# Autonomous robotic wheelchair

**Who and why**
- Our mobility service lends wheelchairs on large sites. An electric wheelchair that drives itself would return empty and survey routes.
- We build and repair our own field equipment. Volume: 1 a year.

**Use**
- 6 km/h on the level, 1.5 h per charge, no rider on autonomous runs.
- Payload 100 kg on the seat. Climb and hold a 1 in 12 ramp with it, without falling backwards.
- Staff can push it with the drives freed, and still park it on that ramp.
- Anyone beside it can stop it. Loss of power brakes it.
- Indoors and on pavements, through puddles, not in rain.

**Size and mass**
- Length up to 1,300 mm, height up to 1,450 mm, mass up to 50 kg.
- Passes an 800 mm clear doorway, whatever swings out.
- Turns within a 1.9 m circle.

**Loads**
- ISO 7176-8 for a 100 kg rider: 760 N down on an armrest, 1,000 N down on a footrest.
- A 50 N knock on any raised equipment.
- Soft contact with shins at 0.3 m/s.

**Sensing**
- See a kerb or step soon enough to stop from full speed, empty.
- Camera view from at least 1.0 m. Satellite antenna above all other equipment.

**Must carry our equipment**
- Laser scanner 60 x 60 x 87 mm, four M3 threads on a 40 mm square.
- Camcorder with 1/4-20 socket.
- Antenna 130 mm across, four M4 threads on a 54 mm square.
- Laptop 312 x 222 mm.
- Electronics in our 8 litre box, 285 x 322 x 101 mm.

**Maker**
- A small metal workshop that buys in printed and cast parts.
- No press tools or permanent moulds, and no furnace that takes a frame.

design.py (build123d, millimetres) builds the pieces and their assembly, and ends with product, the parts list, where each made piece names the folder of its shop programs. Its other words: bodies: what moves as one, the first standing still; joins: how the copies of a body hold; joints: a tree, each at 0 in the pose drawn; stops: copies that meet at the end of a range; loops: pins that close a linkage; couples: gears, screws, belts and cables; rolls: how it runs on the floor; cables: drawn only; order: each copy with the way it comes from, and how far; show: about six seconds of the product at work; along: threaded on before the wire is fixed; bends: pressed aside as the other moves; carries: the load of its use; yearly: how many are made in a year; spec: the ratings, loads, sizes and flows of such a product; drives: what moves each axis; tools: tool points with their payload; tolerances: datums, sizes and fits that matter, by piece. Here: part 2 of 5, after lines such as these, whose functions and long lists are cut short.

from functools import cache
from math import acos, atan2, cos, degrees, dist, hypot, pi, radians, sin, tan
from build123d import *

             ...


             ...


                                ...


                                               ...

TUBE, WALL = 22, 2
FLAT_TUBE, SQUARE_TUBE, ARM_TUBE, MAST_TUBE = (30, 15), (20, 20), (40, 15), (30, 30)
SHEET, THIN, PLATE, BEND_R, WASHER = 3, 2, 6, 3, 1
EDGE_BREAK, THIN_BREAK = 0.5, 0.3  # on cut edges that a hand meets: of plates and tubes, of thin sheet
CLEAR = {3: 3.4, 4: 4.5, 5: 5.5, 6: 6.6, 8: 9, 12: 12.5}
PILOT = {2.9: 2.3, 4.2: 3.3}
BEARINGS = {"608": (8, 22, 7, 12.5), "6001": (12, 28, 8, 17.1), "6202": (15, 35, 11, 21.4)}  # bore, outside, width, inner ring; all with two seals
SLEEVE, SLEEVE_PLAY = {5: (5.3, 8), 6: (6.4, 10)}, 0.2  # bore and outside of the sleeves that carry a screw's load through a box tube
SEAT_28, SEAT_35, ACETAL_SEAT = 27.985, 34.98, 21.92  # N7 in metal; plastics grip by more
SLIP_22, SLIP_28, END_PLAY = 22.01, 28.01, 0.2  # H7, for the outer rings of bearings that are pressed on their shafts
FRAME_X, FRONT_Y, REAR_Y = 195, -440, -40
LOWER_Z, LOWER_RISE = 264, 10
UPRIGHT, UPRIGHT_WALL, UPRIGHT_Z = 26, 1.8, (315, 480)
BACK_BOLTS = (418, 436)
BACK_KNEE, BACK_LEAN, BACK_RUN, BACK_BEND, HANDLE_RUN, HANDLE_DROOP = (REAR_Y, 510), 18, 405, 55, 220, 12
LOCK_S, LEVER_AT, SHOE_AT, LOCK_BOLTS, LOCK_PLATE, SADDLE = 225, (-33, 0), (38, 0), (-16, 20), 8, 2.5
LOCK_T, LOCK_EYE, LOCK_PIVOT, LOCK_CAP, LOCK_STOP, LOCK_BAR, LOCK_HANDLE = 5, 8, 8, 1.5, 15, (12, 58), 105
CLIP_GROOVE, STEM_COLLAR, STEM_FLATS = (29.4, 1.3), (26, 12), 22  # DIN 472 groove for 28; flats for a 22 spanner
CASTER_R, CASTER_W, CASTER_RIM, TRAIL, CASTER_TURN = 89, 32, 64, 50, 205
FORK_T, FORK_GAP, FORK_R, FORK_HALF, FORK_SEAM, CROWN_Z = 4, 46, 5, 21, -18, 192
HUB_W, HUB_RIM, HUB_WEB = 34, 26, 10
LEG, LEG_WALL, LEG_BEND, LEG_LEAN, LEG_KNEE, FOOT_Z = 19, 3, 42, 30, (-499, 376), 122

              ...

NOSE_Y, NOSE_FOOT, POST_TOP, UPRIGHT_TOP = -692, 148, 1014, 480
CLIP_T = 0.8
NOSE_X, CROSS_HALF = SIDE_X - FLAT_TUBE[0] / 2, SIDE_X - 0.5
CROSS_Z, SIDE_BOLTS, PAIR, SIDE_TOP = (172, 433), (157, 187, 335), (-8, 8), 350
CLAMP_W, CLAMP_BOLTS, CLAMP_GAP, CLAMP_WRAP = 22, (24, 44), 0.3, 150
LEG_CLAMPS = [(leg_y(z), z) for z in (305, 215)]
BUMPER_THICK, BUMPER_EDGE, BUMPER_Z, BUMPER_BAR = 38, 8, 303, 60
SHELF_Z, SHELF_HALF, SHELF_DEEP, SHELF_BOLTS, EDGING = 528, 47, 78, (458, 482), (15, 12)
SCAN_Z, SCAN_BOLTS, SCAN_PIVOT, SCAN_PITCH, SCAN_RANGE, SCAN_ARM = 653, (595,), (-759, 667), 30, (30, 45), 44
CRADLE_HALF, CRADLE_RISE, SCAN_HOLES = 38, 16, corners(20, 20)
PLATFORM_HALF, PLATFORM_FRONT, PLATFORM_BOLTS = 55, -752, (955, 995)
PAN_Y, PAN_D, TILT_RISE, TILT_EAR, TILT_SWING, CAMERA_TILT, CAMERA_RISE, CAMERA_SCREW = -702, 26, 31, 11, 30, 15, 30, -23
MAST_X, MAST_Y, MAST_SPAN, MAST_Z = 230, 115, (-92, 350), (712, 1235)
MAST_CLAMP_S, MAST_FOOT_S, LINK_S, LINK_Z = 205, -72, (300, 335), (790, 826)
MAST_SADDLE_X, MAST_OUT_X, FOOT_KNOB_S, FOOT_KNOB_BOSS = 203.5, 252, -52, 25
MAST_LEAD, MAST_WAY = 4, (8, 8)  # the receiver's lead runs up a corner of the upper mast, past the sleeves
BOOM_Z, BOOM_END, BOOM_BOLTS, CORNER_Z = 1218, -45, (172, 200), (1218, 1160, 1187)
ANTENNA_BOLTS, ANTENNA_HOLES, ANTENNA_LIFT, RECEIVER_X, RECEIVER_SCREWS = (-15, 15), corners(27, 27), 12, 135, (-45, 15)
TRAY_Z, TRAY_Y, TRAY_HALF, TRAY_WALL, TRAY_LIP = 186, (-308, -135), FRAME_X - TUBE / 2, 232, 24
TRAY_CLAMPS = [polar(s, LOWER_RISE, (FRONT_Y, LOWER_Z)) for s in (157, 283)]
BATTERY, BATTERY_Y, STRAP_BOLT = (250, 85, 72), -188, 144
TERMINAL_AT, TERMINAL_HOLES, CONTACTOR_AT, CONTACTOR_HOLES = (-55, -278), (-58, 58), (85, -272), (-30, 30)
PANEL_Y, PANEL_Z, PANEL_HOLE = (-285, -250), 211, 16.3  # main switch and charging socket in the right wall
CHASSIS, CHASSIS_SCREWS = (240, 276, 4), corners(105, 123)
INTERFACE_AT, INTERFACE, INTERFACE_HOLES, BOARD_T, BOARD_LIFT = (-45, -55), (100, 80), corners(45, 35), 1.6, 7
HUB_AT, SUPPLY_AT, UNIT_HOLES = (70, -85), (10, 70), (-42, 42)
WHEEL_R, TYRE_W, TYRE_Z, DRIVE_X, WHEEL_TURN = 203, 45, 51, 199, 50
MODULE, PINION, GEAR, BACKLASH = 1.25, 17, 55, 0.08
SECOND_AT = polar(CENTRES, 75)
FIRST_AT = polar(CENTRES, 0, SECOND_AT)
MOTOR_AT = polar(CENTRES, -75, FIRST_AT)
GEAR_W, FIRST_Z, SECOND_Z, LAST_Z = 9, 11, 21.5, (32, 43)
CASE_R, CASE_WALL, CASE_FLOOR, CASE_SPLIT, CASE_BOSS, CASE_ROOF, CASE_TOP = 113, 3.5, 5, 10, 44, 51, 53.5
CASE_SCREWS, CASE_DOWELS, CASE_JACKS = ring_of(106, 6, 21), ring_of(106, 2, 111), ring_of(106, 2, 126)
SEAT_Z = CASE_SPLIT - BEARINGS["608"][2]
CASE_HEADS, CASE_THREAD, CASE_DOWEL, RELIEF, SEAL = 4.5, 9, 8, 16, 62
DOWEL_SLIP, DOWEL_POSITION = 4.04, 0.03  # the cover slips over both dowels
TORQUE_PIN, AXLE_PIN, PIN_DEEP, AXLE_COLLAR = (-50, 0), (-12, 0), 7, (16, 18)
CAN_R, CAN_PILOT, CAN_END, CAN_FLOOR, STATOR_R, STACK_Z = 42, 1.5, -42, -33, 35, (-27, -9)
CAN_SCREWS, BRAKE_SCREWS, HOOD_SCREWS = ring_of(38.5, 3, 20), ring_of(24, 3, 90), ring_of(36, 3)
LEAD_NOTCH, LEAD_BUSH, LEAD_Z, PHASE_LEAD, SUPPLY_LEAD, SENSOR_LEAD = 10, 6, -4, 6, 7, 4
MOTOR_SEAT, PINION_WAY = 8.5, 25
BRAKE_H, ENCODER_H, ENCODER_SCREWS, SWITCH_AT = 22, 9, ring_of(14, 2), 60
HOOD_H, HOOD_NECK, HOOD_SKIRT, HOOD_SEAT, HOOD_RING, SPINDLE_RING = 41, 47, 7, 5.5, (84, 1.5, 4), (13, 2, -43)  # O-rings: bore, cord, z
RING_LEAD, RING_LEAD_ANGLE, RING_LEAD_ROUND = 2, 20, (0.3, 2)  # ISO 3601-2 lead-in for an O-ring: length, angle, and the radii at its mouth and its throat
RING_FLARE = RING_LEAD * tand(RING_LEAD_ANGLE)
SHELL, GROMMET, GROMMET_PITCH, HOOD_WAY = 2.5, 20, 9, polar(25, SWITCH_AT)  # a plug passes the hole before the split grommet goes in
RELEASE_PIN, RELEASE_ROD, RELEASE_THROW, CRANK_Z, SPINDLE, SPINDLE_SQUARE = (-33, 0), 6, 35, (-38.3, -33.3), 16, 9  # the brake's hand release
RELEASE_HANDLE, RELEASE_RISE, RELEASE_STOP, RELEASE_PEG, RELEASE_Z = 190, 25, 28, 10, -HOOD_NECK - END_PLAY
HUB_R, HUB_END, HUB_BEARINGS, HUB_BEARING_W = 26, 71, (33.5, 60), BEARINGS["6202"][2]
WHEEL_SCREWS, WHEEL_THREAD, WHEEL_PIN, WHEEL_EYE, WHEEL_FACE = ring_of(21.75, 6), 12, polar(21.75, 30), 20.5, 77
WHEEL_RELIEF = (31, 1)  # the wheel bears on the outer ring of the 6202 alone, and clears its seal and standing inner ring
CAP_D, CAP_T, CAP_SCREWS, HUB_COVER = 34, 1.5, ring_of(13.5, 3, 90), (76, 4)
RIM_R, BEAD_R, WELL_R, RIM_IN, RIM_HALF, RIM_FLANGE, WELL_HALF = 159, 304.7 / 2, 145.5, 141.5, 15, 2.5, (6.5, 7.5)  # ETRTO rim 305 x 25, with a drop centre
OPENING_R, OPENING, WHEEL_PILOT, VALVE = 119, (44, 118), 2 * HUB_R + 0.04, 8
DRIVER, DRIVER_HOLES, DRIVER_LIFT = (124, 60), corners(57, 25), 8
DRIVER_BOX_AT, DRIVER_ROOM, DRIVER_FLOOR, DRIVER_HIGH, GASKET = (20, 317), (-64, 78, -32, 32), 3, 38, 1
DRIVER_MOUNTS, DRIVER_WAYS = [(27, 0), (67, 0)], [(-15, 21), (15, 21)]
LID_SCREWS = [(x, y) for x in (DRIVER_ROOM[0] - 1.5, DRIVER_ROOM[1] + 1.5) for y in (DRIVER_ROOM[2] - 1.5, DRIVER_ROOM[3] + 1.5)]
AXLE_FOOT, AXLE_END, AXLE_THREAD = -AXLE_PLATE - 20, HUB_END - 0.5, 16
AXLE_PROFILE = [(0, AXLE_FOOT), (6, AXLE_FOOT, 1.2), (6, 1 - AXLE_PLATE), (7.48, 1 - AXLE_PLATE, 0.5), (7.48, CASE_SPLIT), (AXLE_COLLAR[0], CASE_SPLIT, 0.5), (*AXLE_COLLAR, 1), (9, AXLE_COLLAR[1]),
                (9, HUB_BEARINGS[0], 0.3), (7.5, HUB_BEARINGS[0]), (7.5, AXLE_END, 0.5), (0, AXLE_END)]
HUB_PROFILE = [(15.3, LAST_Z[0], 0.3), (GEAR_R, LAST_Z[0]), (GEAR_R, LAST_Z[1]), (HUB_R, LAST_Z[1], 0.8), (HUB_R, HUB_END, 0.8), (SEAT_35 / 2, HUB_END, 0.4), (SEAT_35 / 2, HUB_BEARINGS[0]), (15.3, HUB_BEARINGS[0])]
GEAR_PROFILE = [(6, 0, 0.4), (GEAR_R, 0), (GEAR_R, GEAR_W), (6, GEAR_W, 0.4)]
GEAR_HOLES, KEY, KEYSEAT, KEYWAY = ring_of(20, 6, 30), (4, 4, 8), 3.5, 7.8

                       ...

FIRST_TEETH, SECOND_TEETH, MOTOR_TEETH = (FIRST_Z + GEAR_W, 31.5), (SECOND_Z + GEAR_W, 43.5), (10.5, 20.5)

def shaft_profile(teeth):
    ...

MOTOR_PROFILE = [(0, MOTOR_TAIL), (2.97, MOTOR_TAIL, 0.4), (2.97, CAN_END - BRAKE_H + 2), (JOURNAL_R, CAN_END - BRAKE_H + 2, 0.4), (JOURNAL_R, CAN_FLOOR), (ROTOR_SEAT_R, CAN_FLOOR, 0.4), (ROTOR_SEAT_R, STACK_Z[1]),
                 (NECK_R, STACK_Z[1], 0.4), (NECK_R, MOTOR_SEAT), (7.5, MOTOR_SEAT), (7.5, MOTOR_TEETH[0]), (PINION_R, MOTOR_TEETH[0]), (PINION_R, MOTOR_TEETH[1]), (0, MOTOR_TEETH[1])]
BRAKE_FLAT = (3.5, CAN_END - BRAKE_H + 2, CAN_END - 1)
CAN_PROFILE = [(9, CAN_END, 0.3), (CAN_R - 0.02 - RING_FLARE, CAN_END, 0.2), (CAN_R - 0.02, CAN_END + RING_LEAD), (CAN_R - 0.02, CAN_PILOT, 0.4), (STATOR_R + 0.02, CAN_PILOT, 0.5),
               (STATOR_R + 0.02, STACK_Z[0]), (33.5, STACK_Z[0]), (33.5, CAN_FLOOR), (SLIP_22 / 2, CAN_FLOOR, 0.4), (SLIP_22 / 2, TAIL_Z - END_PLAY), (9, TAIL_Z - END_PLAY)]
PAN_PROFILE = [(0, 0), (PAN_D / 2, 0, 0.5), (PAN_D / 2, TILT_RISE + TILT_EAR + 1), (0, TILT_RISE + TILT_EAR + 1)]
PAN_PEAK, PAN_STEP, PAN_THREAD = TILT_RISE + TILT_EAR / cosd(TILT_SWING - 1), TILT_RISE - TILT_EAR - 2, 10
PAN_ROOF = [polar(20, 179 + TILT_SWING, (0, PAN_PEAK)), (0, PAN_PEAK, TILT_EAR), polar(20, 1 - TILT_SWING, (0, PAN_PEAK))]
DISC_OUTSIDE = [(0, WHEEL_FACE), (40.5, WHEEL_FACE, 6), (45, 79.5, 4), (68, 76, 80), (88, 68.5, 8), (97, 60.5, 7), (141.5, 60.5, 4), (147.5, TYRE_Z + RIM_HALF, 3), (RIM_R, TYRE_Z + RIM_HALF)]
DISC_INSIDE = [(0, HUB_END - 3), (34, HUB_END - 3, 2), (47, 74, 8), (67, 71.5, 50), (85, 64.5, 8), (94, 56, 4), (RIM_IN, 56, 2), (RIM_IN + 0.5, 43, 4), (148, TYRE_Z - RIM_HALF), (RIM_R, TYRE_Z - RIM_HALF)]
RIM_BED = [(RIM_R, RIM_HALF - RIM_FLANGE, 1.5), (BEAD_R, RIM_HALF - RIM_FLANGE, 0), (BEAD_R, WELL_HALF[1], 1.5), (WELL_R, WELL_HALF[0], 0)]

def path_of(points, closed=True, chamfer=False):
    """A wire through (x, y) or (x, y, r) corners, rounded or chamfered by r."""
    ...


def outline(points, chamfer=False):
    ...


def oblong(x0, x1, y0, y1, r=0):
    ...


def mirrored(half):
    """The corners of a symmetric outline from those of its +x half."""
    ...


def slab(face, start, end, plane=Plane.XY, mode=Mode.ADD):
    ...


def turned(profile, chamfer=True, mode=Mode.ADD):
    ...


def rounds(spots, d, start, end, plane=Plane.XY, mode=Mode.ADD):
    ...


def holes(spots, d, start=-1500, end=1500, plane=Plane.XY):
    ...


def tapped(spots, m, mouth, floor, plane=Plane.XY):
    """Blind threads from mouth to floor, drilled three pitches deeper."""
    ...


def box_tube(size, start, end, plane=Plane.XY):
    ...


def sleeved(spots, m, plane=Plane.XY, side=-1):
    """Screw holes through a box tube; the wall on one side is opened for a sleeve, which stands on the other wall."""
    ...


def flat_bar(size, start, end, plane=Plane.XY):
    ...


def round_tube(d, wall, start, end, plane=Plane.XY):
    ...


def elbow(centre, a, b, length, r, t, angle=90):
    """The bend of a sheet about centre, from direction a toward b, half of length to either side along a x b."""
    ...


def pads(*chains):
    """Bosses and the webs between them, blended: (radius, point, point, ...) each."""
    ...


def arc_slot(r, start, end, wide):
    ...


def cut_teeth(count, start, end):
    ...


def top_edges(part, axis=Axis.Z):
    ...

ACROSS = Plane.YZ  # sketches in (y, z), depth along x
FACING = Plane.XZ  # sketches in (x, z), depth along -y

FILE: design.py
def make_fork_leg():  # welded to the crown, as no punch reaches into so deep a U
    """The wheel trails toward +x."""
    axle = CASTER_R - CROWN_Z
    with BuildPart() as leg:
        slab(outline([(FORK_HALF, FORK_SEAM), (-FORK_HALF, FORK_SEAM), (-FORK_HALF, -26, 20), (TRAIL - 7, axle - 13, 10), (TRAIL + 19, axle - 13, 10), (FORK_HALF, -23, 14)]), 0, FORK_T)
        holes([(TRAIL, axle)], 8.3)
    return leg.part


def make_caster_hub():
    with BuildPart() as hub:
        round_tube(2 * CASTER_RIM, 6, -HUB_RIM / 2, HUB_RIM / 2)
        rounds([(0, 0)], 2 * CASTER_RIM + 8, -HUB_WEB / 2, HUB_WEB / 2)
        rounds([(0, 0)], 34, -HUB_W / 2, HUB_W / 2)
        for turn in (0, 120, 240):
            slab(outline([(*polar(21, turn), 5), (*polar(61, turn - 36), 6), (*polar(58, turn), 30), (*polar(61, turn + 36), 6)]), -HUB_W, HUB_W, mode=Mode.SUBTRACT)
        holes([(0, 0)], 18)
        for side in (1, -1):
            holes([(0, 0)], ACETAL_SEAT, side * (HUB_W / 2 - 7), side * HUB_W)
    return hub.part


# ======================================================================== hub drive
def case_room():
    """What is hollow in both halves of the gear case, with corners that a 12 mm cutter leaves."""
    with BuildSketch() as room:
        Circle(CASE_R - CASE_WALL)
        with Locations(*CASE_SCREWS, *CASE_DOWELS, *CASE_JACKS):
            Circle(5.6, mode=Mode.SUBTRACT)
        fillet(room.vertices(), 6.5)
    return room.sketch


def about_motor(spots):
    return [(x + MOTOR_AT[0], y + MOTOR_AT[1]) for x, y in spots]


def make_back_plate():
    with BuildPart() as plate:
        rounds([(0, 0)], 2 * CASE_R, 0, CASE_SPLIT)
        chamfer(plate.edges().filter_by(GeomType.CIRCLE), EDGE_BREAK)
        slab(case_room(), CASE_FLOOR, CASE_SPLIT, mode=Mode.SUBTRACT)
        slab(pads((16, TORQUE_PIN, (0, 0), SECOND_AT, FIRST_AT, MOTOR_AT), (20, MOTOR_AT)), CASE_FLOOR, CASE_SPLIT)
        holes([(0, 0)], 15)
        holes([TORQUE_PIN], 8, 0, PIN_DEEP)
        holes([FIRST_AT, SECOND_AT], SLIP_22, SEAT_Z, CASE_SPLIT)
        holes([FIRST_AT, SECOND_AT], RELIEF, SEAT_Z - 1, CASE_SPLIT)
        holes([MOTOR_AT], SLIP_28, 0, MOTOR_SEAT)  # it faces the tail bearing's seat, so that the rotor is held both ways
        holes([MOTOR_AT], PINION_WAY)
        holes([MOTOR_AT], 2 * CAN_R, 0, CAN_PILOT)
        holes(about_motor(CAN_SCREWS), CLEAR[3])
        holes(about_motor(CAN_SCREWS), 6.5, CASE_FLOOR, CASE_SPLIT)
        holes([*CASE_DOWELS, AXLE_PIN], 4, CASE_SPLIT - PIN_DEEP, CASE_SPLIT)
        holes(CASE_JACKS, 4)  # two case screws in these threads push the cover off
        holes(CASE_SCREWS, CLEAR[4])
        holes(CASE_SCREWS, 8, 0, CASE_HEADS)
    return plate.part


def make_gear_cover():
    with BuildPart() as cover:
        rounds([(0, 0)], 2 * CASE_R, CASE_SPLIT, CASE_TOP)
        chamfer(cover.edges().filter_by(GeomType.CIRCLE), EDGE_BREAK)
        slab(case_room(), CASE_SPLIT, CASE_ROOF, mode=Mode.SUBTRACT)
        slab(pads((SEAL / 2 + 4.5, (0, 0)), (15, SECOND_AT, FIRST_AT)), CASE_BOSS, CASE_ROOF)
        holes([FIRST_AT, SECOND_AT], SLIP_22, CASE_BOSS, CASE_ROOF)
        holes([FIRST_AT, SECOND_AT], RELIEF, CASE_BOSS, CASE_ROOF + 0.7)
        holes([(0, 0)], SEAL, CASE_BOSS, CASE_ROOF)  # shaft seal 52 x 62 x 7
        holes([(0, 0)], 2 * HUB_R + 2)
        tapped(CASE_SCREWS, 4, CASE_SPLIT, CASE_SPLIT + CASE_THREAD)
        holes(CASE_DOWELS, DOWEL_SLIP, CASE_SPLIT, CASE_SPLIT + CASE_DOWEL)
    return cover.part


def make_axle():
    with BuildPart() as axle:
        turned(AXLE_PROFILE)
        tapped([(0, 0)], 8, AXLE_END, AXLE_END - AXLE_THREAD)
        holes([AXLE_PIN], 4.1)  # a dowel in the back plate holds the axle while its nut is tightened
    return axle.part


def make_hub_gear():
    with BuildPart() as hub:
        turned(HUB_PROFILE)
        cut_teeth(GEAR, *LAST_Z)
        tapped(WHEEL_SCREWS, 4, HUB_END, HUB_END - WHEEL_THREAD)
        holes([WHEEL_PIN], 4, HUB_END - 8, HUB_END)
    return hub.part


def make_gear_wheel():
    with BuildPart() as gear:
        turned(GEAR_PROFILE)
        cut_teeth(GEAR, 0, GEAR_W)
        slab(oblong(0, KEYWAY, -KEY[0] / 2, KEY[0] / 2), 0, GEAR_W, mode=Mode.SUBTRACT)  # DIN 6885 keyway
        holes(GEAR_HOLES, 12)
    return gear.part


def pinion_shaft(span):
    middle = key_middle(span)
    with BuildPart() as shaft:
        turned(shaft_profile(span))
        cut_teeth(PINION, *span)
        slab(oblong(-KEY[0] / 2, KEY[0] / 2, middle - KEY[2] / 2, middle + KEY[2] / 2, KEY[0] / 2), KEYSEAT, KEYWAY, ACROSS, Mode.SUBTRACT)  # DIN 6885 keyseat
    return shaft.part


def make_first_pinion(): return pinion_shaft(FIRST_TEETH)
def make_second_pinion(): return pinion_shaft(SECOND_TEETH)


def make_motor_shaft():
    with BuildPart() as shaft:
        turned(MOTOR_PROFILE)
        cut_teeth(PINION, *MOTOR_TEETH)
        slab(oblong(BRAKE_FLAT[0], 5, -5, 5), *BRAKE_FLAT[1:], mode=Mode.SUBTRACT)
    return shaft.part


def make_motor_can():
    with BuildPart() as can:
        turned(CAN_PROFILE)
        tapped(CAN_SCREWS, 3, CAN_PILOT, CAN_PILOT - 8)
        holes(BRAKE_SCREWS, 3, CAN_END, CAN_FLOOR)  # tapped through the floor
        tapped(HOOD_SCREWS, 3, CAN_END, CAN_END + 5.5)
        slab(oblong(STATOR_R - 5, CAN_R, -LEAD_NOTCH / 2, LEAD_NOTCH / 2), STACK_Z[1], CAN_PILOT, mode=Mode.SUBTRACT)  # the phase lead is laid in from the rim
    return can.part


def make_lead_bush():
    """It is slit with a knife, put round the phase lead and squeezed into the can's notch."""
    half = LEAD_NOTCH / 2 + 0.3
    with BuildPart() as bush:
        slab(oblong(-half, half, STACK_Z[1] - 0.2, CAN_PILOT + 0.2), 0, LEAD_BUSH)
        holes([(0, LEAD_Z)], PHASE_LEAD)
    return bush.part


def make_brake_hood():
    """The can's end is z = 0. O-rings seal its skirt on the can and its neck round the release spindle."""
    bore, neck, roof = CAN_R + 0.2, SPINDLE / 2 + 0.2, SHELL - HOOD_H
    _, cord, ring_z = HOOD_RING
    with BuildPart() as hood:
        turned([(0, -HOOD_H), (bore + SHELL, -HOOD_H, 4.5), (bore + SHELL, HOOD_SKIRT, 1), (bore, HOOD_SKIRT), (bore, roof, 2), (0, roof)], chamfer=False)
        for turn in (0, 120, 240):
            slab(Rot(0, 0, turn) * outline([(30.5, -5.5, 4), (bore + 1, -5.5), (bore + 1, 5.5), (30.5, 5.5, 4)]), roof, 0)
        slab(oblong(-RELEASE_STOP - 8, 11, -11, 11, 11), -HOOD_NECK, -HOOD_H)
        rounds([(-RELEASE_STOP, 0)], RELEASE_PEG, RELEASE_Z - LOCK_T, -HOOD_NECK)
        holes([(0, 0)], 2 * (CAN_R + 0.8 * cord), ring_z - 1, ring_z + 1)
        turned([(0, -HOOD_NECK), (neck, -HOOD_NECK), (neck, roof - RING_LEAD, RING_LEAD_ROUND[1]), (neck + RING_FLARE, roof, RING_LEAD_ROUND[0]), (neck + RING_LEAD, roof), (neck + RING_LEAD, 0), (0, 0)],
               chamfer=False, mode=Mode.SUBTRACT)  # the spindle's greased ring enters from inside, by the lead-in
        holes([HOOD_WAY], GROMMET, -HOOD_H, roof)
        holes(HOOD_SCREWS, CLEAR[3])
        holes(HOOD_SCREWS, 7, -HOOD_H, -HOOD_SEAT)
    return hood.part


def make_release_crank():
    """Its arm is screwed to the pin of the brake's release ring; its square takes the lever."""
    half = SPINDLE_SQUARE / 2
    root, _, ring_z = SPINDLE_RING
    with BuildPart() as crank:
        turned([(0, RELEASE_Z), (SPINDLE / 2, RELEASE_Z, 0.5), (SPINDLE / 2, ring_z - 1.3), (root / 2, ring_z - 1.3), (root / 2, ring_z + 1.3), (SPINDLE / 2, ring_z + 1.3), (SPINDLE / 2, CRANK_Z[0]), (0, CRANK_Z[0])])
        slab(pads((10, (0, 0)), (6.5, (0, 0), RELEASE_PIN)), *CRANK_Z)
        slab(oblong(-half, half, -half, half, 1), RELEASE_Z - LOCK_T + 0.3, RELEASE_Z)
        holes([RELEASE_PIN], CLEAR[3])
        holes([RELEASE_PIN], 6.5, CRANK_Z[0], CRANK_Z[0] + THIN)
        holes([(0, 0)], PILOT[4.2], RELEASE_Z - LOCK_T, CRANK_Z[0])
    return crank.part


def make_release_lever():
    """Drawn as (y, z) about the motor, braked; it reaches out behind the seat, and the ends of its slot are its stops."""
    half, fan = SPINDLE_SQUARE / 2 + 0.1, [polar(RELEASE_STOP, -a) for a in (0, RELEASE_THROW / 2, RELEASE_THROW)]
    with BuildPart() as lever:
        slab(pads((LOCK_EYE, (0, 0), polar(RELEASE_HANDLE - LOCK_EYE, RELEASE_RISE)), (12, (0, 0), *fan, (0, 0))), 0, LOCK_T)
        slab(oblong(-half, half, -half, half, 0.5), 0, LOCK_T, mode=Mode.SUBTRACT)
        slab(arc_slot(RELEASE_STOP, -0.5, 0.5 - RELEASE_THROW, RELEASE_PEG + 0.5), 0, LOCK_T, mode=Mode.SUBTRACT)
    return lever.part


def driver_box_outline():
    front, rear, left, right = DRIVER_ROOM
    with BuildSketch() as sketch:
        add(oblong(front - SHELL, rear + SHELL, left - SHELL, right + SHELL))
        with Locations(*LID_SCREWS):
            Circle(4.5)
        fillet([v for v in sketch.vertices() if left - SHELL - 0.1 < v.Y < right + SHELL + 0.1 and front - SHELL - 0.1 < v.X < rear + SHELL + 0.1], 3)
    return sketch.sketch


def make_driver_box():
    with BuildPart() as box:
        slab(driver_box_outline(), 0, DRIVER_HIGH)
        slab(oblong(*DRIVER_ROOM, 4), DRIVER_FLOOR, DRIVER_HIGH, mode=Mode.SUBTRACT)
        rounds(DRIVER_HOLES, 7, DRIVER_FLOOR, DRIVER_LIFT)
        holes(DRIVER_HOLES, PILOT[2.9], 2, DRIVER_LIFT)
        holes(LID_SCREWS, PILOT[2.9], DRIVER_HIGH - 9, DRIVER_HIGH)
        holes(DRIVER_MOUNTS, CLEAR[4])
        holes(DRIVER_WAYS, GROMMET, DRIVER_ROOM[1] - 1, DRIVER_ROOM[1] + SHELL, ACROSS)
    return box.part


def driver_box_top(thick):
    with BuildPart() as sheet:
        slab(driver_box_outline(), 0, thick)
        holes(LID_SCREWS, CLEAR[3])
    return sheet.part


def make_driver_gasket(): return driver_box_top(GASKET)
def make_driver_lid(): return driver_box_top(THIN)


def make_driver_board():
    with BuildPart() as board:
        slab(oblong(-DRIVER[0] / 2, DRIVER[0] / 2, -DRIVER[1] / 2, DRIVER[1] / 2, 3), 0, BOARD_T)
        holes(DRIVER_HOLES, 3.2)
    return board.part


def rim_bed():
    """From the outer flange to the inner one."""
    return [(r, TYRE_Z + side * z, corner) for side in (1, -1) for r, z, corner in RIM_BED[::side]]


def wheel_opening(turn=0):
    deep, wide = OPENING[0] / 2, OPENING[1] / 2
    return Rot(0, 0, turn) * outline([(OPENING_R - deep - 2, -wide + 4, 17), (OPENING_R + deep - 14, -wide, 17), (OPENING_R + deep + 5, 0, 135), (OPENING_R + deep - 14, wide, 17), (OPENING_R - deep - 2, wide - 4, 17), (OPENING_R - deep + 3, 0, 300)])


def make_wheel():
    with BuildPart() as wheel:
        turned(DISC_OUTSIDE + rim_bed() + DISC_INSIDE[::-1], chamfer=False)
        for turn in (0, 90, 180, 270):
            slab(wheel_opening(turn), 50, 80, mode=Mode.SUBTRACT)
        holes([(0, 0)], WHEEL_EYE)
        holes([(0, 0)], WHEEL_PILOT, 60, HUB_END)
        holes([(0, 0)], WHEEL_RELIEF[0], HUB_END, HUB_END + WHEEL_RELIEF[1])
        holes(WHEEL_SCREWS, CLEAR[4])
        holes([WHEEL_PIN], 4.1)
        holes(CAP_SCREWS, 3)
        holes([(0, TYRE_Z)], VALVE + 0.5, -RIM_R, -OPENING_R, FACING)  # Schrader valve
    return wheel.part


def make_hub_cover():
    """It hides the wheel's screws."""
    r, high = HUB_COVER[0] / 2, HUB_COVER[1]
    with BuildPart() as cover:
        turned([(WHEEL_EYE / 2, 0), (r, 0), (r, high - 1.6, 1), (r - 10, high, 20), (WHEEL_EYE / 2, high)], chamfer=False)
        holes(WHEEL_SCREWS, 8.4, 0, 2.6)
        holes(CAP_SCREWS, CLEAR[3])
    return cover.part


def make_hub_cap():
    with BuildPart() as cap:
        rounds([(0, 0)], CAP_D, 0, CAP_T)
        holes(CAP_SCREWS, CLEAR[3])
    return cap.part


# ======================================================================== front subframe
def make_side_plate():
    with BuildPart() as plate:
        slab(outline([(NOSE_Y, NOSE_FOOT, 2), (leg_y(NOSE_FOOT) + 8, NOSE_FOOT, 3), (leg_y(322) + 8, 322, 5), (-528, SIDE_TOP, 3), (NOSE_Y, SIDE_TOP, 2)]), 0, SHEET)
        holes([(NOSE_Y + FLAT_TUBE[1] / 2, z) for z in SIDE_BOLTS] + [polar(s, 180 - LEG_LEAN, at) for at in LEG_CLAMPS for s in CLAMP_BOLTS], CLEAR[5])
    return plate.part


def make_front_upright():
    with BuildPart() as bar:
        flat_bar(FLAT_TUBE, NOSE_FOOT, UPRIGHT_TOP)
        holes([(x, z) for x in PAIR for z in CROSS_Z], CLEAR[5], plane=FACING)
        holes([(0, z) for z in SIDE_BOLTS], CLEAR[5], plane=ACROSS)
    return bar.part


def make_cross_rail():
    with BuildPart() as rail:
        flat_bar(SQUARE_TUBE, -CROSS_HALF, CROSS_HALF, ACROSS)
        holes([(at + x, 0) for at in (-NOSE_X, 0, NOSE_X) for x in PAIR], CLEAR[5], plane=FACING)
    return rail.part


def make_sensor_post():
    with BuildPart() as post:
        flat_bar(FLAT_TUBE, NOSE_FOOT, POST_TOP)
        holes([(x, z) for x in PAIR for z in CROSS_Z + SHELF_BOLTS + SCAN_BOLTS] + [(0, z) for z in PLATFORM_BOLTS], CLEAR[5], plane=FACING)
    return post.part


def bumper_outline():
    return outline(mirrored([(242, BUMPER_Z, 14), (222, 482, 18), (180, 484, 30), (0, 392, 40)]))


def bumper_windows():
    return [outline([(side * x, z, 11) for x, z in ((6, 360), (200, 360), (186, 452))]) for side in (1, -1)]


def make_bumper_frame():
    with BuildPart() as foam:
        slab(bumper_outline(), 0, BUMPER_THICK)
        for window in bumper_windows():
            slab(window, 0, BUMPER_THICK, mode=Mode.SUBTRACT)
        fillet(top_edges(foam), BUMPER_EDGE)
    return foam.part


def make_bumper_bar():
    """The bowed front of the bumper's lower bar, seen from above."""
    with BuildPart() as foam:
        slab(outline(mirrored([(222, 0), (222, -7, 4), (0, -38, 1200)])), 0, BUMPER_BAR - 16)
    return foam.part


def hanging_tongue(y, top, bottom, outward=1):
    """A tongue as wide as the post that is bent down from a plate, whose top is z = top; its far face is at y."""
    half, reach = FLAT_TUBE[0] / 2, BEND_R + SHEET
    elbow((0, y - outward * reach, top - reach), (0, outward, 0), (0, 0, 1), 2 * half, BEND_R, SHEET)
    slab(outline([(-half, top - reach), (-half, bottom, 3), (half, bottom, 3), (half, top - reach)]), -y, outward * SHEET - y, FACING)


def make_shelf():
    with BuildPart() as shelf:
        slab(oblong(-SHELF_HALF, SHELF_HALF, -SHELF_DEEP, -BEND_R - SHEET, 5), -SHEET, 0)
        hanging_tongue(0, 0, SHELF_BOLTS[0] - 10 - SHELF_Z)
        holes([(x, z - SHELF_Z) for x in PAIR for z in SHELF_BOLTS], CLEAR[5], plane=FACING)
    return shelf.part


def make_shelf_edging():
    out, inside = SHELF_HALF + 1, SHELF_HALF + 1 - EDGING[0]
    with BuildPart() as foam:
        slab(outline(mirrored([(inside, EDGING[0] - SHELF_DEEP - 1, 3), (inside, -4, 3), (out, -4, 3), (out, -SHELF_DEEP - 1, 6)])), 0, EDGING[1])
    return foam.part


def make_scanner_bracket():
    """The post's front is y = 0, the top of the base z = 0."""
    flat, rear, front = CRADLE_HALF - BEND_R, -BEND_R - SHEET, -86
    pivot = (SCAN_PIVOT[0] - NOSE_Y, SCAN_PIVOT[1] - SCAN_Z)
    with BuildPart() as bracket:
        slab(oblong(-flat, flat, front, rear), -SHEET, 0)
        hanging_tongue(0, 0, SCAN_BOLTS[0] - 10 - SCAN_Z)
        cheek = outline([(front, BEND_R), (rear, BEND_R), (rear, 53, 5), (-44, 53, 8), (front, 13, 6)])
        for side in (1, -1):
            elbow((side * flat, (front + rear) / 2, BEND_R), (side, 0, 0), (0, 0, -1), rear - front, BEND_R, SHEET)
            slab(cheek, side * CRADLE_HALF, side * (CRADLE_HALF + SHEET), ACROSS)
        holes([pivot], CLEAR[4], plane=ACROSS)
        with BuildSketch(ACROSS):
            SlotArc(Edge.make_three_point_arc(*(polar(SCAN_ARM, a, pivot) for a in (SCAN_RANGE[0] + 0.3, sum(SCAN_RANGE) / 2, SCAN_RANGE[1] - 0.3))), CLEAR[4])
        extrude(amount=2 * CRADLE_HALF, both=True, mode=Mode.SUBTRACT)
        holes([(x, z - SCAN_Z) for x in PAIR for z in SCAN_BOLTS], CLEAR[5], plane=FACING)
    return bracket.part


def make_scanner_cradle():
    """About its pivot; the scanner stands on top."""
    flat, low = CRADLE_HALF - SHEET - BEND_R, CRADLE_RISE - SHEET - BEND_R
    front, rear = SCAN_ARM / 2 - 30, SCAN_ARM / 2 + 30
    with BuildPart() as cradle:
        slab(oblong(-flat, flat, front, rear), CRADLE_RISE - SHEET, CRADLE_RISE)
        for side in (1, -1):
            elbow((side * flat, SCAN_ARM / 2, low), (side, 0, 0), (0, 0, 1), rear - front, BEND_R, SHEET)
            slab(outline([(front, low), (front, -8, 7), (rear, -8, 7), (rear, low)]), side * (CRADLE_HALF - SHEET), side * CRADLE_HALF, ACROSS)
        holes([(0, 0), (SCAN_ARM, 0)], CLEAR[4], plane=ACROSS)
        holes([(x, y + SCAN_ARM / 2) for x, y in SCAN_HOLES], CLEAR[3])
    return cradle.part


def make_scanner_pad():
    """Round the front of the scanner's cap, above its window; the scanner's foot is z = 0."""
    with BuildPart() as foam:
        slab(outline(mirrored([(40, 0, 3), (40, -48, 24)])), 75, 87)
        slab(oblong(-28, 28, -28, 28, 16), 75, 87, mode=Mode.SUBTRACT)
    return foam.part


def make_camera_platform():
    """The post's back is y = 0, the top of the plate z = 0."""
    back, top = NOSE_Y + FLAT_TUBE[1], POST_TOP + BEND_R + SHEET
    with BuildPart() as platform:
        slab(oblong(-PLATFORM_HALF, PLATFORM_HALF, PLATFORM_FRONT - back, -BEND_R, 5), -SHEET, 0)
        hanging_tongue(SHEET, 0, PLATFORM_BOLTS[0] - 10 - top)
        holes([(0, PAN_Y - back), *[(x, PLATFORM_FRONT + 14 - back) for x in (16, 42)]], 6.3)  # and two spare places for the head
        holes([(0, z - top) for z in PLATFORM_BOLTS], CLEAR[5], plane=FACING)
    return platform.part


def make_pan_post():
    """Its ear has two sloping shoulders, which end the tilt."""
    with BuildPart() as post:
        turned(PAN_PROFILE)
        slab(outline([(-PAN_D, 0), *PAN_ROOF, (PAN_D, 0)]), -PAN_D, PAN_D, ACROSS, Mode.INTERSECT)
        slab(oblong(-PAN_D, PAN_D, PAN_STEP, 2 * TILT_RISE), 0, PAN_D, ACROSS, Mode.SUBTRACT)
        holes([(0, TILT_RISE)], 5.2, plane=ACROSS)
        tapped([(0, 0)], 6, 0, PAN_THREAD)
    return post.part


def make_tilt_block():
    """About the tilt axis."""
    under, front = TILT_EAR + 0.2, CAMERA_SCREW - 10
    table = [(14, under), (14, CAMERA_RISE), (front, CAMERA_RISE), (front, CAMERA_RISE - 5), (-14, CAMERA_RISE - 5, 4.5), (-14, under)]
    with BuildPart() as block:
        slab(outline(table), -12, 10, ACROSS)
        slab(outline([(-14, under), (-9, -TILT_EAR, 9), (9, -TILT_EAR, 9), (14, under)]), 0, 10, ACROSS)
        holes([(0, 0)], 5.2, plane=ACROSS)
        holes([(0, CAMERA_SCREW)], 6.6)
    return block.part


# ======================================================================== mast
# The mast's hand-set joints (the hinge knuckle at its foot, the knob clamps at mid height and at the arm) are bolted fast at their working angles, and their knobs set nothing
def make_lower_mast():
    with BuildPart() as mast:
        box_tube(MAST_TUBE, *MAST_SPAN)
        sleeved([(0, MAST_CLAMP_S)], 6, ACROSS)
        sleeved([(0, s) for s in (MAST_FOOT_S, *LINK_S)], 5, ACROSS)
    return mast.part


def make_upper_mast():
    with BuildPart() as mast:
        box_tube(MAST_TUBE, *MAST_Z)
        sleeved([(0, z) for z in LINK_Z], 5, ACROSS)
        sleeved([(0, z) for z in CORNER_Z], 5, FACING)
    return mast.part


def make_mast_arm():
    with BuildPart() as arm:
        box_tube(SQUARE_TUBE, BOOM_END, MAST_X - MAST_TUBE[0] / 2, ACROSS)
        sleeved([(x, 0) for x in BOOM_BOLTS], 5, FACING)
        sleeved([(x, 0) for x in ANTENNA_BOLTS] + [(RECEIVER_X + x, 0) for x in RECEIVER_SCREWS], 5)
    return arm.part


LINK_BOLTS = [polar(s, 90 - BACK_LEAN, BACK_KNEE) for s in LINK_S] + [(MAST_Y, z) for z in LINK_Z]
CORNER_BOLTS = [(x, BOOM_Z) for x in BOOM_BOLTS] + [(MAST_X, z) for z in CORNER_Z]


def make_mast_link():
    with BuildPart() as link:
        slab(outline([(32, 779, 12), (MAST_Y + 15, 775, 14), (MAST_Y + 15, 843, 14), (52, 843, 12)]), 0, PLATE)
        holes(LINK_BOLTS, CLEAR[5])
    return link.part


def make_mast_corner():
    left, right, top, bottom = BOOM_BOLTS[0] - 12, MAST_X + 15, BOOM_Z + 10, CORNER_Z[1] - 14
    with BuildPart() as plate:
        slab(outline([(left, top, 3), (left, top - 20, 3), (right - 30, top - 20, 10), (right - 30, bottom, 3), (right, bottom, 3), (right, top, 3)]), 0, PLATE)
        holes(CORNER_BOLTS, CLEAR[5])
    return plate.part


def make_antenna_plate():
    with BuildPart() as plate:
        slab(oblong(-37, 37, -37, 37, 10), 0, SHEET)
        holes(ANTENNA_HOLES, CLEAR[4])
        holes([(x, 0) for x in ANTENNA_BOLTS], CLEAR[5])
    return plate.part


def make_mast_clamp():
    half = MAST_TUBE[0] / 2 + 0.2
    with BuildPart() as clamp:
        slab(outline([(MAST_SADDLE_X, -22, 2), (MAST_OUT_X, -32, 5), (MAST_OUT_X, 32, 5), (MAST_SADDLE_X, 22, 2)]), -15, 15)
        slab(oblong(MAST_X - half, MAST_X + half, -half, half), -15, 15, mode=Mode.SUBTRACT)
        holes([(FRAME_X, 0)], TUBE)
        holes([(0, 0)], CLEAR[6], plane=ACROSS)
    return clamp.part


def make_mast_foot():
    half = MAST_TUBE[0] / 2 + 0.2
    leaning = Plane((MAST_X, *BACK_KNEE), x_dir=(1, 0, 0), z_dir=(0, sind(BACK_LEAN), cosd(BACK_LEAN)))
    with BuildPart() as foot:
        slab(outline([(-92, 410, 8), (-26, 410, 8), (-22, 474, 6), (-76, 474, 6)]), MAST_SADDLE_X, MAST_OUT_X, ACROSS)
        front = Plane(leaning.location * FACING.location)
        rounds([(0, FOOT_KNOB_S)], 16, 0, FOOT_KNOB_BOSS, front)
        holes([(0, FOOT_KNOB_S)], 7, 0, FOOT_KNOB_BOSS, front)  # heat-set insert M6
        slab(oblong(-half, half, -half, half), MAST_SPAN[0], 0, leaning, Mode.SUBTRACT)
        holes([(FRAME_X, REAR_Y)], UPRIGHT)
        holes([(REAR_Y, z) for z in BACK_BOLTS], CLEAR[6], plane=ACROSS)
        holes([polar(MAST_FOOT_S, 90 - BACK_LEAN, BACK_KNEE)], CLEAR[5], plane=ACROSS)
    return foot.part


# ======================================================================== tray and electronics box
TRAY_BOLTS = [polar(s, LOWER_RISE - 90, at) for at in TRAY_CLAMPS for s in CLAMP_BOLTS]
UNIT_BOLTS = [(TERMINAL_AT[0] + x, TERMINAL_AT[1]) for x in TERMINAL_HOLES] + [(CONTACTOR_AT[0] + x, CONTACTOR_AT[1]) for x in CONTACTOR_HOLES]


def upstand(face, start, end, plane, edge):
    """An upright flange; its cut edges are broken by edge, down to the bend."""
    with BuildPart() as flange:
        slab(face, start, end, plane)
        if edge:
            foot = flange.faces().sort_by(Axis.Z)[0].edges()
            chamfer([e for e in flange.faces().filter_by(plane).edges() if e not in foot], edge)
    return flange.part

def make_tray(edge=THIN_BREAK):
    reach = THIN + THIN
    x, (front, rear), low = TRAY_HALF - reach, TRAY_Y, TRAY_Z + reach
    ears = [(*polar(across, LOWER_RISE, polar(up, LOWER_RISE + 90, at)), 4) for at in TRAY_CLAMPS for across, up in ((-14, -20), (-14, 7), (14, 7), (14, -54))]
    with BuildPart() as tray:
        slab(oblong(-x, x, front, rear), TRAY_Z, TRAY_Z + THIN)
        wall = outline([(front, low), (front, TRAY_WALL, 4), *ears[:4], (-185, TRAY_WALL + 4, 8), *ears[4:7], (rear, TRAY_WALL + 20, 8), (rear, low)])
        for side, y in ((1, rear), (-1, front)):
            elbow((side * x, (front + rear) / 2, low), (side, 0, 0), (0, 0, -1), rear - front, THIN, THIN)
            add(upstand(wall, side * (TRAY_HALF - THIN), side * TRAY_HALF, ACROSS, edge))
            elbow((0, y, low), (0, side, 0), (0, 0, -1), 2 * x - 12, THIN, THIN)
            add(upstand(outline(mirrored([(x - 6, low), (x - 6, TRAY_Z + TRAY_LIP, 4)])), -y - side * THIN, -y - side * reach, FACING, edge))
        holes(TRAY_BOLTS, CLEAR[5], plane=ACROSS)
        holes([(side * STRAP_BOLT, BATTERY_Y) for side in (1, -1)], CLEAR[5])
        holes(UNIT_BOLTS, CLEAR[4])
        holes([(y, PANEL_Z) for y in PANEL_Y], PANEL_HOLE, -FRAME_X, 0, ACROSS)
    return tray.part


def make_battery_strap():
    x, y, top, half = BATTERY[0] / 2 + 0.3, BATTERY[1] / 2 + 0.3, BATTERY[2], 15
    with BuildPart() as strap:
        slab(oblong(THIN - x, x - THIN, -half, half), top, top + THIN)
        slab(oblong(-half, half, THIN - y, y - THIN), top, top + THIN)
        for side in (1, -1):
            elbow((0, side * (y - THIN), top - THIN), (0, side, 0), (0, 0, 1), 2 * half, THIN, THIN)
            slab(oblong(-half, half, side * y, side * (y + THIN)), top - 22, top - THIN)
            elbow((side * (x - THIN), 0, top - THIN), (side, 0, 0), (0, 0, 1), 2 * half, THIN, THIN)
            slab(oblong(side * x, side * (x + THIN), -half, half), 2 * THIN, top - THIN)
            elbow((side * (x + 2 * THIN), 0, 2 * THIN), (-side, 0, 0), (0, 0, -1), 2 * half, THIN, THIN)
            slab(oblong(side * (x + 2 * THIN), side * (STRAP_BOLT + 9), -half, half), 0, THIN)
        holes([(side * STRAP_BOLT, 0) for side in (1, -1)], CLEAR[5])
    return strap.part


BOARD_SCREWS = [(x + INTERFACE_AT[0], y + INTERFACE_AT[1]) for x, y in INTERFACE_HOLES]
BOX_UNIT_SCREWS = [(at[0] + x, at[1]) for at in (HUB_AT, SUPPLY_AT) for x in UNIT_HOLES]


def make_chassis_plate():
    with BuildPart() as plate:
        slab(oblong(-CHASSIS[0] / 2, CHASSIS[0] / 2, -CHASSIS[1] / 2, CHASSIS[1] / 2, 20), 0, CHASSIS[2])
        holes(CHASSIS_SCREWS, 4)
        holes(BOARD_SCREWS + BOX_UNIT_SCREWS, 3)
    return plate.part


def make_interface_board():
    with BuildPart() as board:
        slab(oblong(-INTERFACE[0] / 2, INTERFACE[0] / 2, -INTERFACE[1] / 2, INTERFACE[1] / 2, 3), 0, BOARD_T)
        holes(INTERFACE_HOLES, 3.2)
    return board.part


# ======================================================================== bought parts
def hexagon(across_flats):
    return outline(ring_of(across_flats / 2 / cosd(30), 6))


@cache
def screw(standard, d, length):
    head, high, key = {"ISO4762": {3: (5.5, 3, 2.5), 4: (7, 4, 3), 5: (8.5, 5, 4), 6: (10, 6, 5)}, "ISO4017": {6: (11.5, 4, 10)}, "TAPPING": {2.9: (5.5, 2.4, 2), 4.2: (8, 3.5, 3)},
                       "ISO7380": {3: (5.7, 1.65, 2), 4: (7.6, 2.2, 2.5), 5: (9.5, 2.75, 3), 6: (10.5, 3.3, 4), 8: (14, 4.4, 5)}}[standard][d]
    crown = [(head / 2, high, 0.1 * high)] if standard in ("ISO4762", "ISO4017") else [(head / 2, 0.15 * high), (0.45 * head, 0.4 * high), (0.35 * head, 0.75 * high), (0.7 * key, high)]
    tip = [(0.1 * d, -length), (d / 2, 0.8 * d - length)] if standard == "TAPPING" else [(d / 2, -length, min(0.12 * d, 0.6))]
    with BuildPart() as part:
        turned([(0, -length), *tip, (d / 2, 0), (head / 2, 0), *crown, (0, high)])
        if standard == "ISO4017":
            slab(hexagon(key), -length, high, mode=Mode.INTERSECT)
        else:
            slab(hexagon(key), 0.45 * high, high, mode=Mode.SUBTRACT)
    return part.part


@cache
def nut(d):
    flats, body, high = {4: (7, 3.2, 5), 5: (8, 4.7, 6.2), 6: (10, 5.2, 7), 8: (13, 6.8, 9.2), 12: (18, 10.8, 14.4)}[d]
    with BuildPart() as part:
        turned([(0, 0), (flats / 2, 0), (0.6 * flats, 0.08 * flats), (0.6 * flats, body - 0.08 * flats), (flats / 2, body), (0, body)])
        slab(hexagon(flats), 0, body, mode=Mode.INTERSECT)
        turned([(0, body), (0.47 * flats, body), (0.47 * flats, high, 0.06 * flats), (0, high)])
        holes([(0, 0)], d)
    return part.part


@cache
def collar(bore, outside, length):
    with BuildPart() as part:
        round_tube(outside, (outside - bore) / 2, 0, length)
    return part.part


def tube_sleeve(name):
    m, tube = SLEEVED[name]
    return collar(*SLEEVE[m], tube - WALL)


@cache
def dowel(d, length):
    with BuildPart() as part:
        turned([(0, 0), (d / 2, 0, 0.4), (d / 2, length, 0.4), (0, length)])
    return part.part


@cache
def inner_ring(size):
    bore, _, wide, ring = BEARINGS[size]
    with BuildPart() as part:
        round_tube(ring, (ring - bore) / 2, 0, wide)
        turned([(ring / 2, wide / 2 - 1.4), (ring / 2, wide / 2 + 1.4), (ring / 2 - 0.5, wide / 2 + 0.9), (ring / 2 - 0.5, wide / 2 - 0.9)], mode=Mode.SUBTRACT)
    return part.part


@cache
def outer_ring(size):
    """With its shields, and the balls as a ridge."""
    _, outside, wide, ring = BEARINGS[size]
    shield, race = ring / 2 + 0.25, outside / 2 - 2.2
    with BuildPart() as part:
        turned([(shield, 0.3), (race, 0.3), (race, 0), (outside / 2, 0, 0.3), (outside / 2, wide, 0.3), (race, wide), (race, wide - 0.3), (shield, wide - 0.3),
                (shield, wide / 2 + 1.62), (ring / 2 - 0.48, wide / 2 + 0.89), (ring / 2 - 0.48, wide / 2 - 0.89), (shield, wide / 2 - 1.62)])
    return part.part


def saddle_clamp(d):
    """The plate's face is x = 0, the tube runs along z, the tab lies toward +y."""
    r, lift = d / 2, CLAMP_GAP + 2 * THIN
    with BuildPart() as clamp:
        slab(oblong(r + 2 * THIN, CLAMP_BOLTS[1] + 9, -CLAMP_W / 2, CLAMP_W / 2), CLAMP_GAP, CLAMP_GAP + THIN, ACROSS)
        elbow((lift, r + 2 * THIN, 0), (-1, 0, 0), (0, -1, 0), CLAMP_W, THIN, THIN)
        slab(oblong(lift, r, r, r + THIN), -CLAMP_W / 2, CLAMP_W / 2)
        elbow((r, 0, 0), (0, 1, 0), (1, 0, 0), CLAMP_W, r, THIN, CLAMP_WRAP)
        holes([(y, 0) for y in CLAMP_BOLTS], CLEAR[5], plane=ACROSS)
    return clamp.part


def p_clip(d):
    """The plate's face is x = 0, the tube runs along z, the lugs lie toward +y; the screws draw the gap between them shut."""
    r, t, end = d / 2, CLIP_T, CLAMP_BOLTS[1] + 9
    lift = t + CLAMP_GAP
    with BuildPart() as clip:
        slab(oblong(0, end, -CLAMP_W / 2, CLAMP_W / 2), 0, t, ACROSS)
        elbow((r + t, 0, 0), (0, 1, 0), (1, 0, 0), CLAMP_W, r, t, 270)
        slab(oblong(lift + 2 * t, r + t, r, r + t), -CLAMP_W / 2, CLAMP_W / 2)
        elbow((lift + 2 * t, r + 2 * t, 0), (-1, 0, 0), (0, -1, 0), CLAMP_W, t, t)
        slab(oblong(r + 2 * t, end, -CLAMP_W / 2, CLAMP_W / 2), lift, lift + t, ACROSS)
        holes([(y, 0) for y in CLAMP_BOLTS], CLEAR[5], plane=ACROSS)
    return clip.part


def make_key():
    with BuildPart() as key:
        slab(oblong(-KEY[0] / 2, KEY[0] / 2, -KEY[2] / 2, KEY[2] / 2, KEY[0] / 2), KEYSEAT, KEYSEAT + KEY[1], ACROSS)
    return key.part


def make_shaft_seal():
    r = SEAL / 2
    with BuildPart() as seal:
        turned([(HUB_R, 1.5), (HUB_R + 1.5, 1.5), (HUB_R + 1.5, 5), (r - 1.5, 5), (r - 1.5, 0), (r, 0), (r, 7, 0.4), (HUB_R + 0.7, 7), (HUB_R, 3)])
    return seal.part


def o_ring(bore, cord):
    with BuildPart() as ring:
        Torus((bore + cord) / 2, cord / 2)
    return ring.part


def make_circlip():
    with BuildPart() as clip:
        round_tube(CLIP_GROOVE[0], 2.7, -1.2, 0)
        rounds([(11.3, y) for y in (-3.6, 3.6)], 4.4, -1.2, 0)
        slab(oblong(0, CLIP_GROOVE[0], -1.6, 1.6), -1.2, 0, mode=Mode.SUBTRACT)
        holes([(11.3, y) for y in (-3.6, 3.6)], 2)
    return clip.part


def make_grommet():
    with BuildPart() as grommet:
        turned([(9, -2), (11.5, -2), (12.3, 0), (11, 0), (11, 2), (14, 2), (14, 4), (9, 4)])
    return grommet.part


def split_grommet(*leads):
    """Its flange lies on the outside of the wall, z = 0."""
    r = GROMMET / 2 + 0.15
    with BuildPart() as grommet:
        turned([(0, -SHELL - 2), (r, -SHELL - 2), (r + 0.7, -SHELL), (r, -SHELL), (r, 0), (r + 2, 0), (r + 2, 2, 0.6), (0, 2)])
        for side, d in zip((-1, 1), leads):
            holes([(0, side * GROMMET_PITCH / 2)], d)
    return grommet.part


def cable_tie(loop, y):
    """Drawn tight round a section; its head stands on +y."""
    with BuildPart() as tie:
        with BuildSketch():
            add(loop)
            offset(amount=1)
        extrude(amount=1.8, both=True)
        slab(oblong(-2.5, 2.5, y + 0.3, y + 5, 1), -3, 3)
        slab(loop, -3, 3, mode=Mode.SUBTRACT)
    return tie.part


def make_rail_tie():
    """Round the lower rail and the two leads on it."""
    r, leads = TUBE / 2, 5
    return cable_tie(pads((r, (0, 0)), (leads, (0, 0), (0, r + leads))), r + 2 * leads)


def square_tie(tube):
    return cable_tie(oblong(-tube[0] / 2, tube[0] / 2, -tube[1] / 2, tube[1] / 2), tube[1] / 2)


def make_stator():
    with BuildPart() as stator:
        round_tube(2 * STATOR_R, STATOR_R - 21, *STACK_Z)
        for turn in range(0, 360, 30):
            slab(Rot(0, 0, turn) * outline([(22.5, -5, 2), (32, -7.5, 2), (32, 7.5, 2), (22.5, 5, 2)]), STACK_Z[0] - 4, STACK_Z[1] + 3.5)
    return stator.part


def make_rotor():
    (low, high), web = STACK_Z, sum(STACK_Z) / 2
    with BuildPart() as rotor:
        turned([(4.99, low), (9, low), (9, web - 2), (16, web - 2), (16, low), (20.5, low), (20.5, high), (16, high), (16, web + 2), (9, web + 2), (9, high), (4.99, high)])
    return rotor.part


def make_brake():
    with BuildPart() as brake:
        turned([(8, 0), (8, -2), (19.5, -2), (19.5, -6), (8, -6), (8, -12), (5, -12), (5, -BRAKE_H), (28, -BRAKE_H, 0.5), (28, 0)])
        slab(Rot(0, 0, SWITCH_AT) * oblong(27, 31, -6, 6), -20, -14)
        slab(Rot(0, 0, SWITCH_AT) * oblong(29.7, 36, -10, 10, 1), -20, -8)  # the release ring works this switch
        holes(BRAKE_SCREWS, CLEAR[3])
        holes(ENCODER_SCREWS, 3, -BRAKE_H, 7 - BRAKE_H)
    return brake.part


def make_brake_release():
    """A cam ring round the brake: turned either way by its pin, it lifts the armature and opens the switch."""
    with BuildPart() as ring:
        round_tube(59, 1.45, -12, -9)
        slab(oblong(RELEASE_PIN[0], -28.5, -2.5, 2.5), -12, -9)
        rounds([RELEASE_PIN], RELEASE_ROD, CRANK_Z[1], -9)
        holes([RELEASE_PIN], 3, CRANK_Z[1], CRANK_Z[1] + 9)
    return ring.part


def make_brake_disc():
    with BuildPart() as disc:
        turned([(0, -1.5), (7, -1.5), (7, -2.2), (19, -2.2), (19, -5.8), (7, -5.8), (7, -11), (0, -11)])
        holes([(0, 0)], 8.04)
        slab(oblong(BRAKE_FLAT[0] + 0.02, 5, -3, 3), -11, -1.5)
    return disc.part


def make_encoder():
    with BuildPart() as encoder:
        turned([(4, 0), (4, -1), (9.5, -1), (9.5, -7.5), (0, -7.5), (0, -ENCODER_H), (11, -ENCODER_H, 0.5), (11, -3), (18, -3), (18, 0)])
        holes(ENCODER_SCREWS, CLEAR[3])
    return encoder.part


def make_encoder_magnet():
    with BuildPart() as magnet:
        round_tube(18, 6, -6.5, -1.5)
    return magnet.part


def make_tyre():
    """ETRTO 47-305, ribbed, with blocks on its shoulders."""
    wide, bead = TYRE_W / 2, RIM_HALF - RIM_FLANGE
    outside = [(BEAD_R, bead, 0), (RIM_R + 0.5, bead, 0), (RIM_R + 2.5, wide - 5, 4), (180, wide + 1, 30), (WHEEL_R, wide - 5.5, 15)]
    inside = [(198, wide - 8, 11), (179, wide - 2, 25), (RIM_R + 6, wide - 6.5, 6), (RIM_R + 2, bead - 3, 0), (BEAD_R, bead - 3, 0)]
    with BuildPart() as tyre:
        turned([(r, side * z, corner) for run, side in ((outside, 1), (outside[::-1], -1), (inside[::-1], -1), (inside, 1)) for r, z, corner in run], chamfer=False)
        for z in (-7.5, -2.5, 2.5, 7.5):
            turned([(WHEEL_R - 1.8, z - 0.7), (WHEEL_R + 1, z - 0.7), (WHEEL_R + 1, z + 0.7), (WHEEL_R - 1.8, z + 0.7)], mode=Mode.SUBTRACT)
        sipe = Solid.make_box(4.6, 2.5, 10).moved(Pos(-2.3, -1.25, -5))
        add(Compound([Rot(0, 0, turn) * Location((WHEEL_R - 2.4, 0, side * 15.2), (0, -side * 45, 0)) * sipe for turn in range(0, 360, 5) for side in (1, -1)]), mode=Mode.SUBTRACT, clean=False)
    return tyre.part


def make_inner_tube():
    """Its bent valve looks out through an opening of the wheel."""
    bead, knee = RIM_HALF - RIM_FLANGE - 3.2, (134, 0)
    half = lambda t: [(WELL_R + t, WELL_HALF[0] - 1 - t, 0), (RIM_R + 2, bead - t, 0), (178, 19.5 - t, 9), (197.6 - t, 14.2 - t, 11 - t)]
    skin = lambda t: half(t) + [(r, -z, corner) for r, z, corner in half(t)[::-1]]
    stem = ACROSS * path_of([(WELL_R + 0.6, 0), (*knee, 7), polar(21, 135, knee)], closed=False)
    with BuildPart() as tube:
        turned(skin(0), chamfer=False)
        sweep(Face(Wire.make_circle(VALVE / 2, FACING.offset(-WELL_R - 0.6))), stem)
        turned(skin(1), chamfer=False, mode=Mode.SUBTRACT)
        holes([(0, 0)], 3, -WELL_R - 2, -138, FACING)
    return tube.part


def make_caster_tyre():
    half, bed = CASTER_W / 2, CASTER_RIM - 1.5  # it is stretched over the hub
    with BuildPart() as tyre:
        turned([(bed, -13), (CASTER_RIM + 6, -half, 8), (CASTER_R, -half, 13), (CASTER_R, half, 13), (CASTER_RIM + 6, half, 8), (bed, 13), (bed, 5), (bed + 4, 5), (bed + 4, -5), (bed, -5)], chamfer=False)
        for z in (-7.5, -2.5, 2.5, 7.5):
            turned([(CASTER_R - 2, z - 0.6), (CASTER_R + 1, z - 0.6), (CASTER_R + 1, z + 0.6), (CASTER_R - 2, z + 0.6)], mode=Mode.SUBTRACT)
    return tyre.part


def make_grip():
    with BuildPart() as grip:
        turned([(0, 0), (TUBE / 2 - 0.3, 0), (TUBE / 2 - 0.3, -100), (16, -100, 1), (16, -94, 1), (14, -92), (16, -45, 200), (15, 6, 8), (0, 6)], chamfer=False)
    return grip.part


def make_saddle_washer():
    with BuildPart() as washer:
        rounds([(0, 0)], 12, -SADDLE, SADDLE)
        holes([(0, -TUBE / 2)], TUBE, plane=ACROSS)
        holes([(0, 0)], CLEAR[5])
    return washer.part


def tube_plug(size, round_=False, wall=WALL):
    """A soft plug that is pushed into a tube's end; its flange looks along z."""
    inside = [s - 2 * wall + 0.5 for s in size]
    with BuildPart() as part:
        for (x, y), low, high, mode in ((size, 0, 2.5, Mode.ADD), (inside, -6, 0, Mode.ADD), ([s - 4 for s in inside], -6, 0, Mode.SUBTRACT)):
            if round_:
                rounds([(0, 0)], x, low, high, mode=mode)
            else:
                slab(oblong(-x / 2, x / 2, -y / 2, y / 2, 1), low, high, mode=mode)
        fillet(top_edges(part), 0.8)
    return part.part


def make_mast_lead_plug():
    """It covers the sawn end of the upper mast, and keeps the lead off its edge; it is slit, and put round the lead."""
    with BuildPart() as part:
        add(tube_plug(MAST_TUBE))
        holes([MAST_WAY], MAST_LEAD)
    return part.part
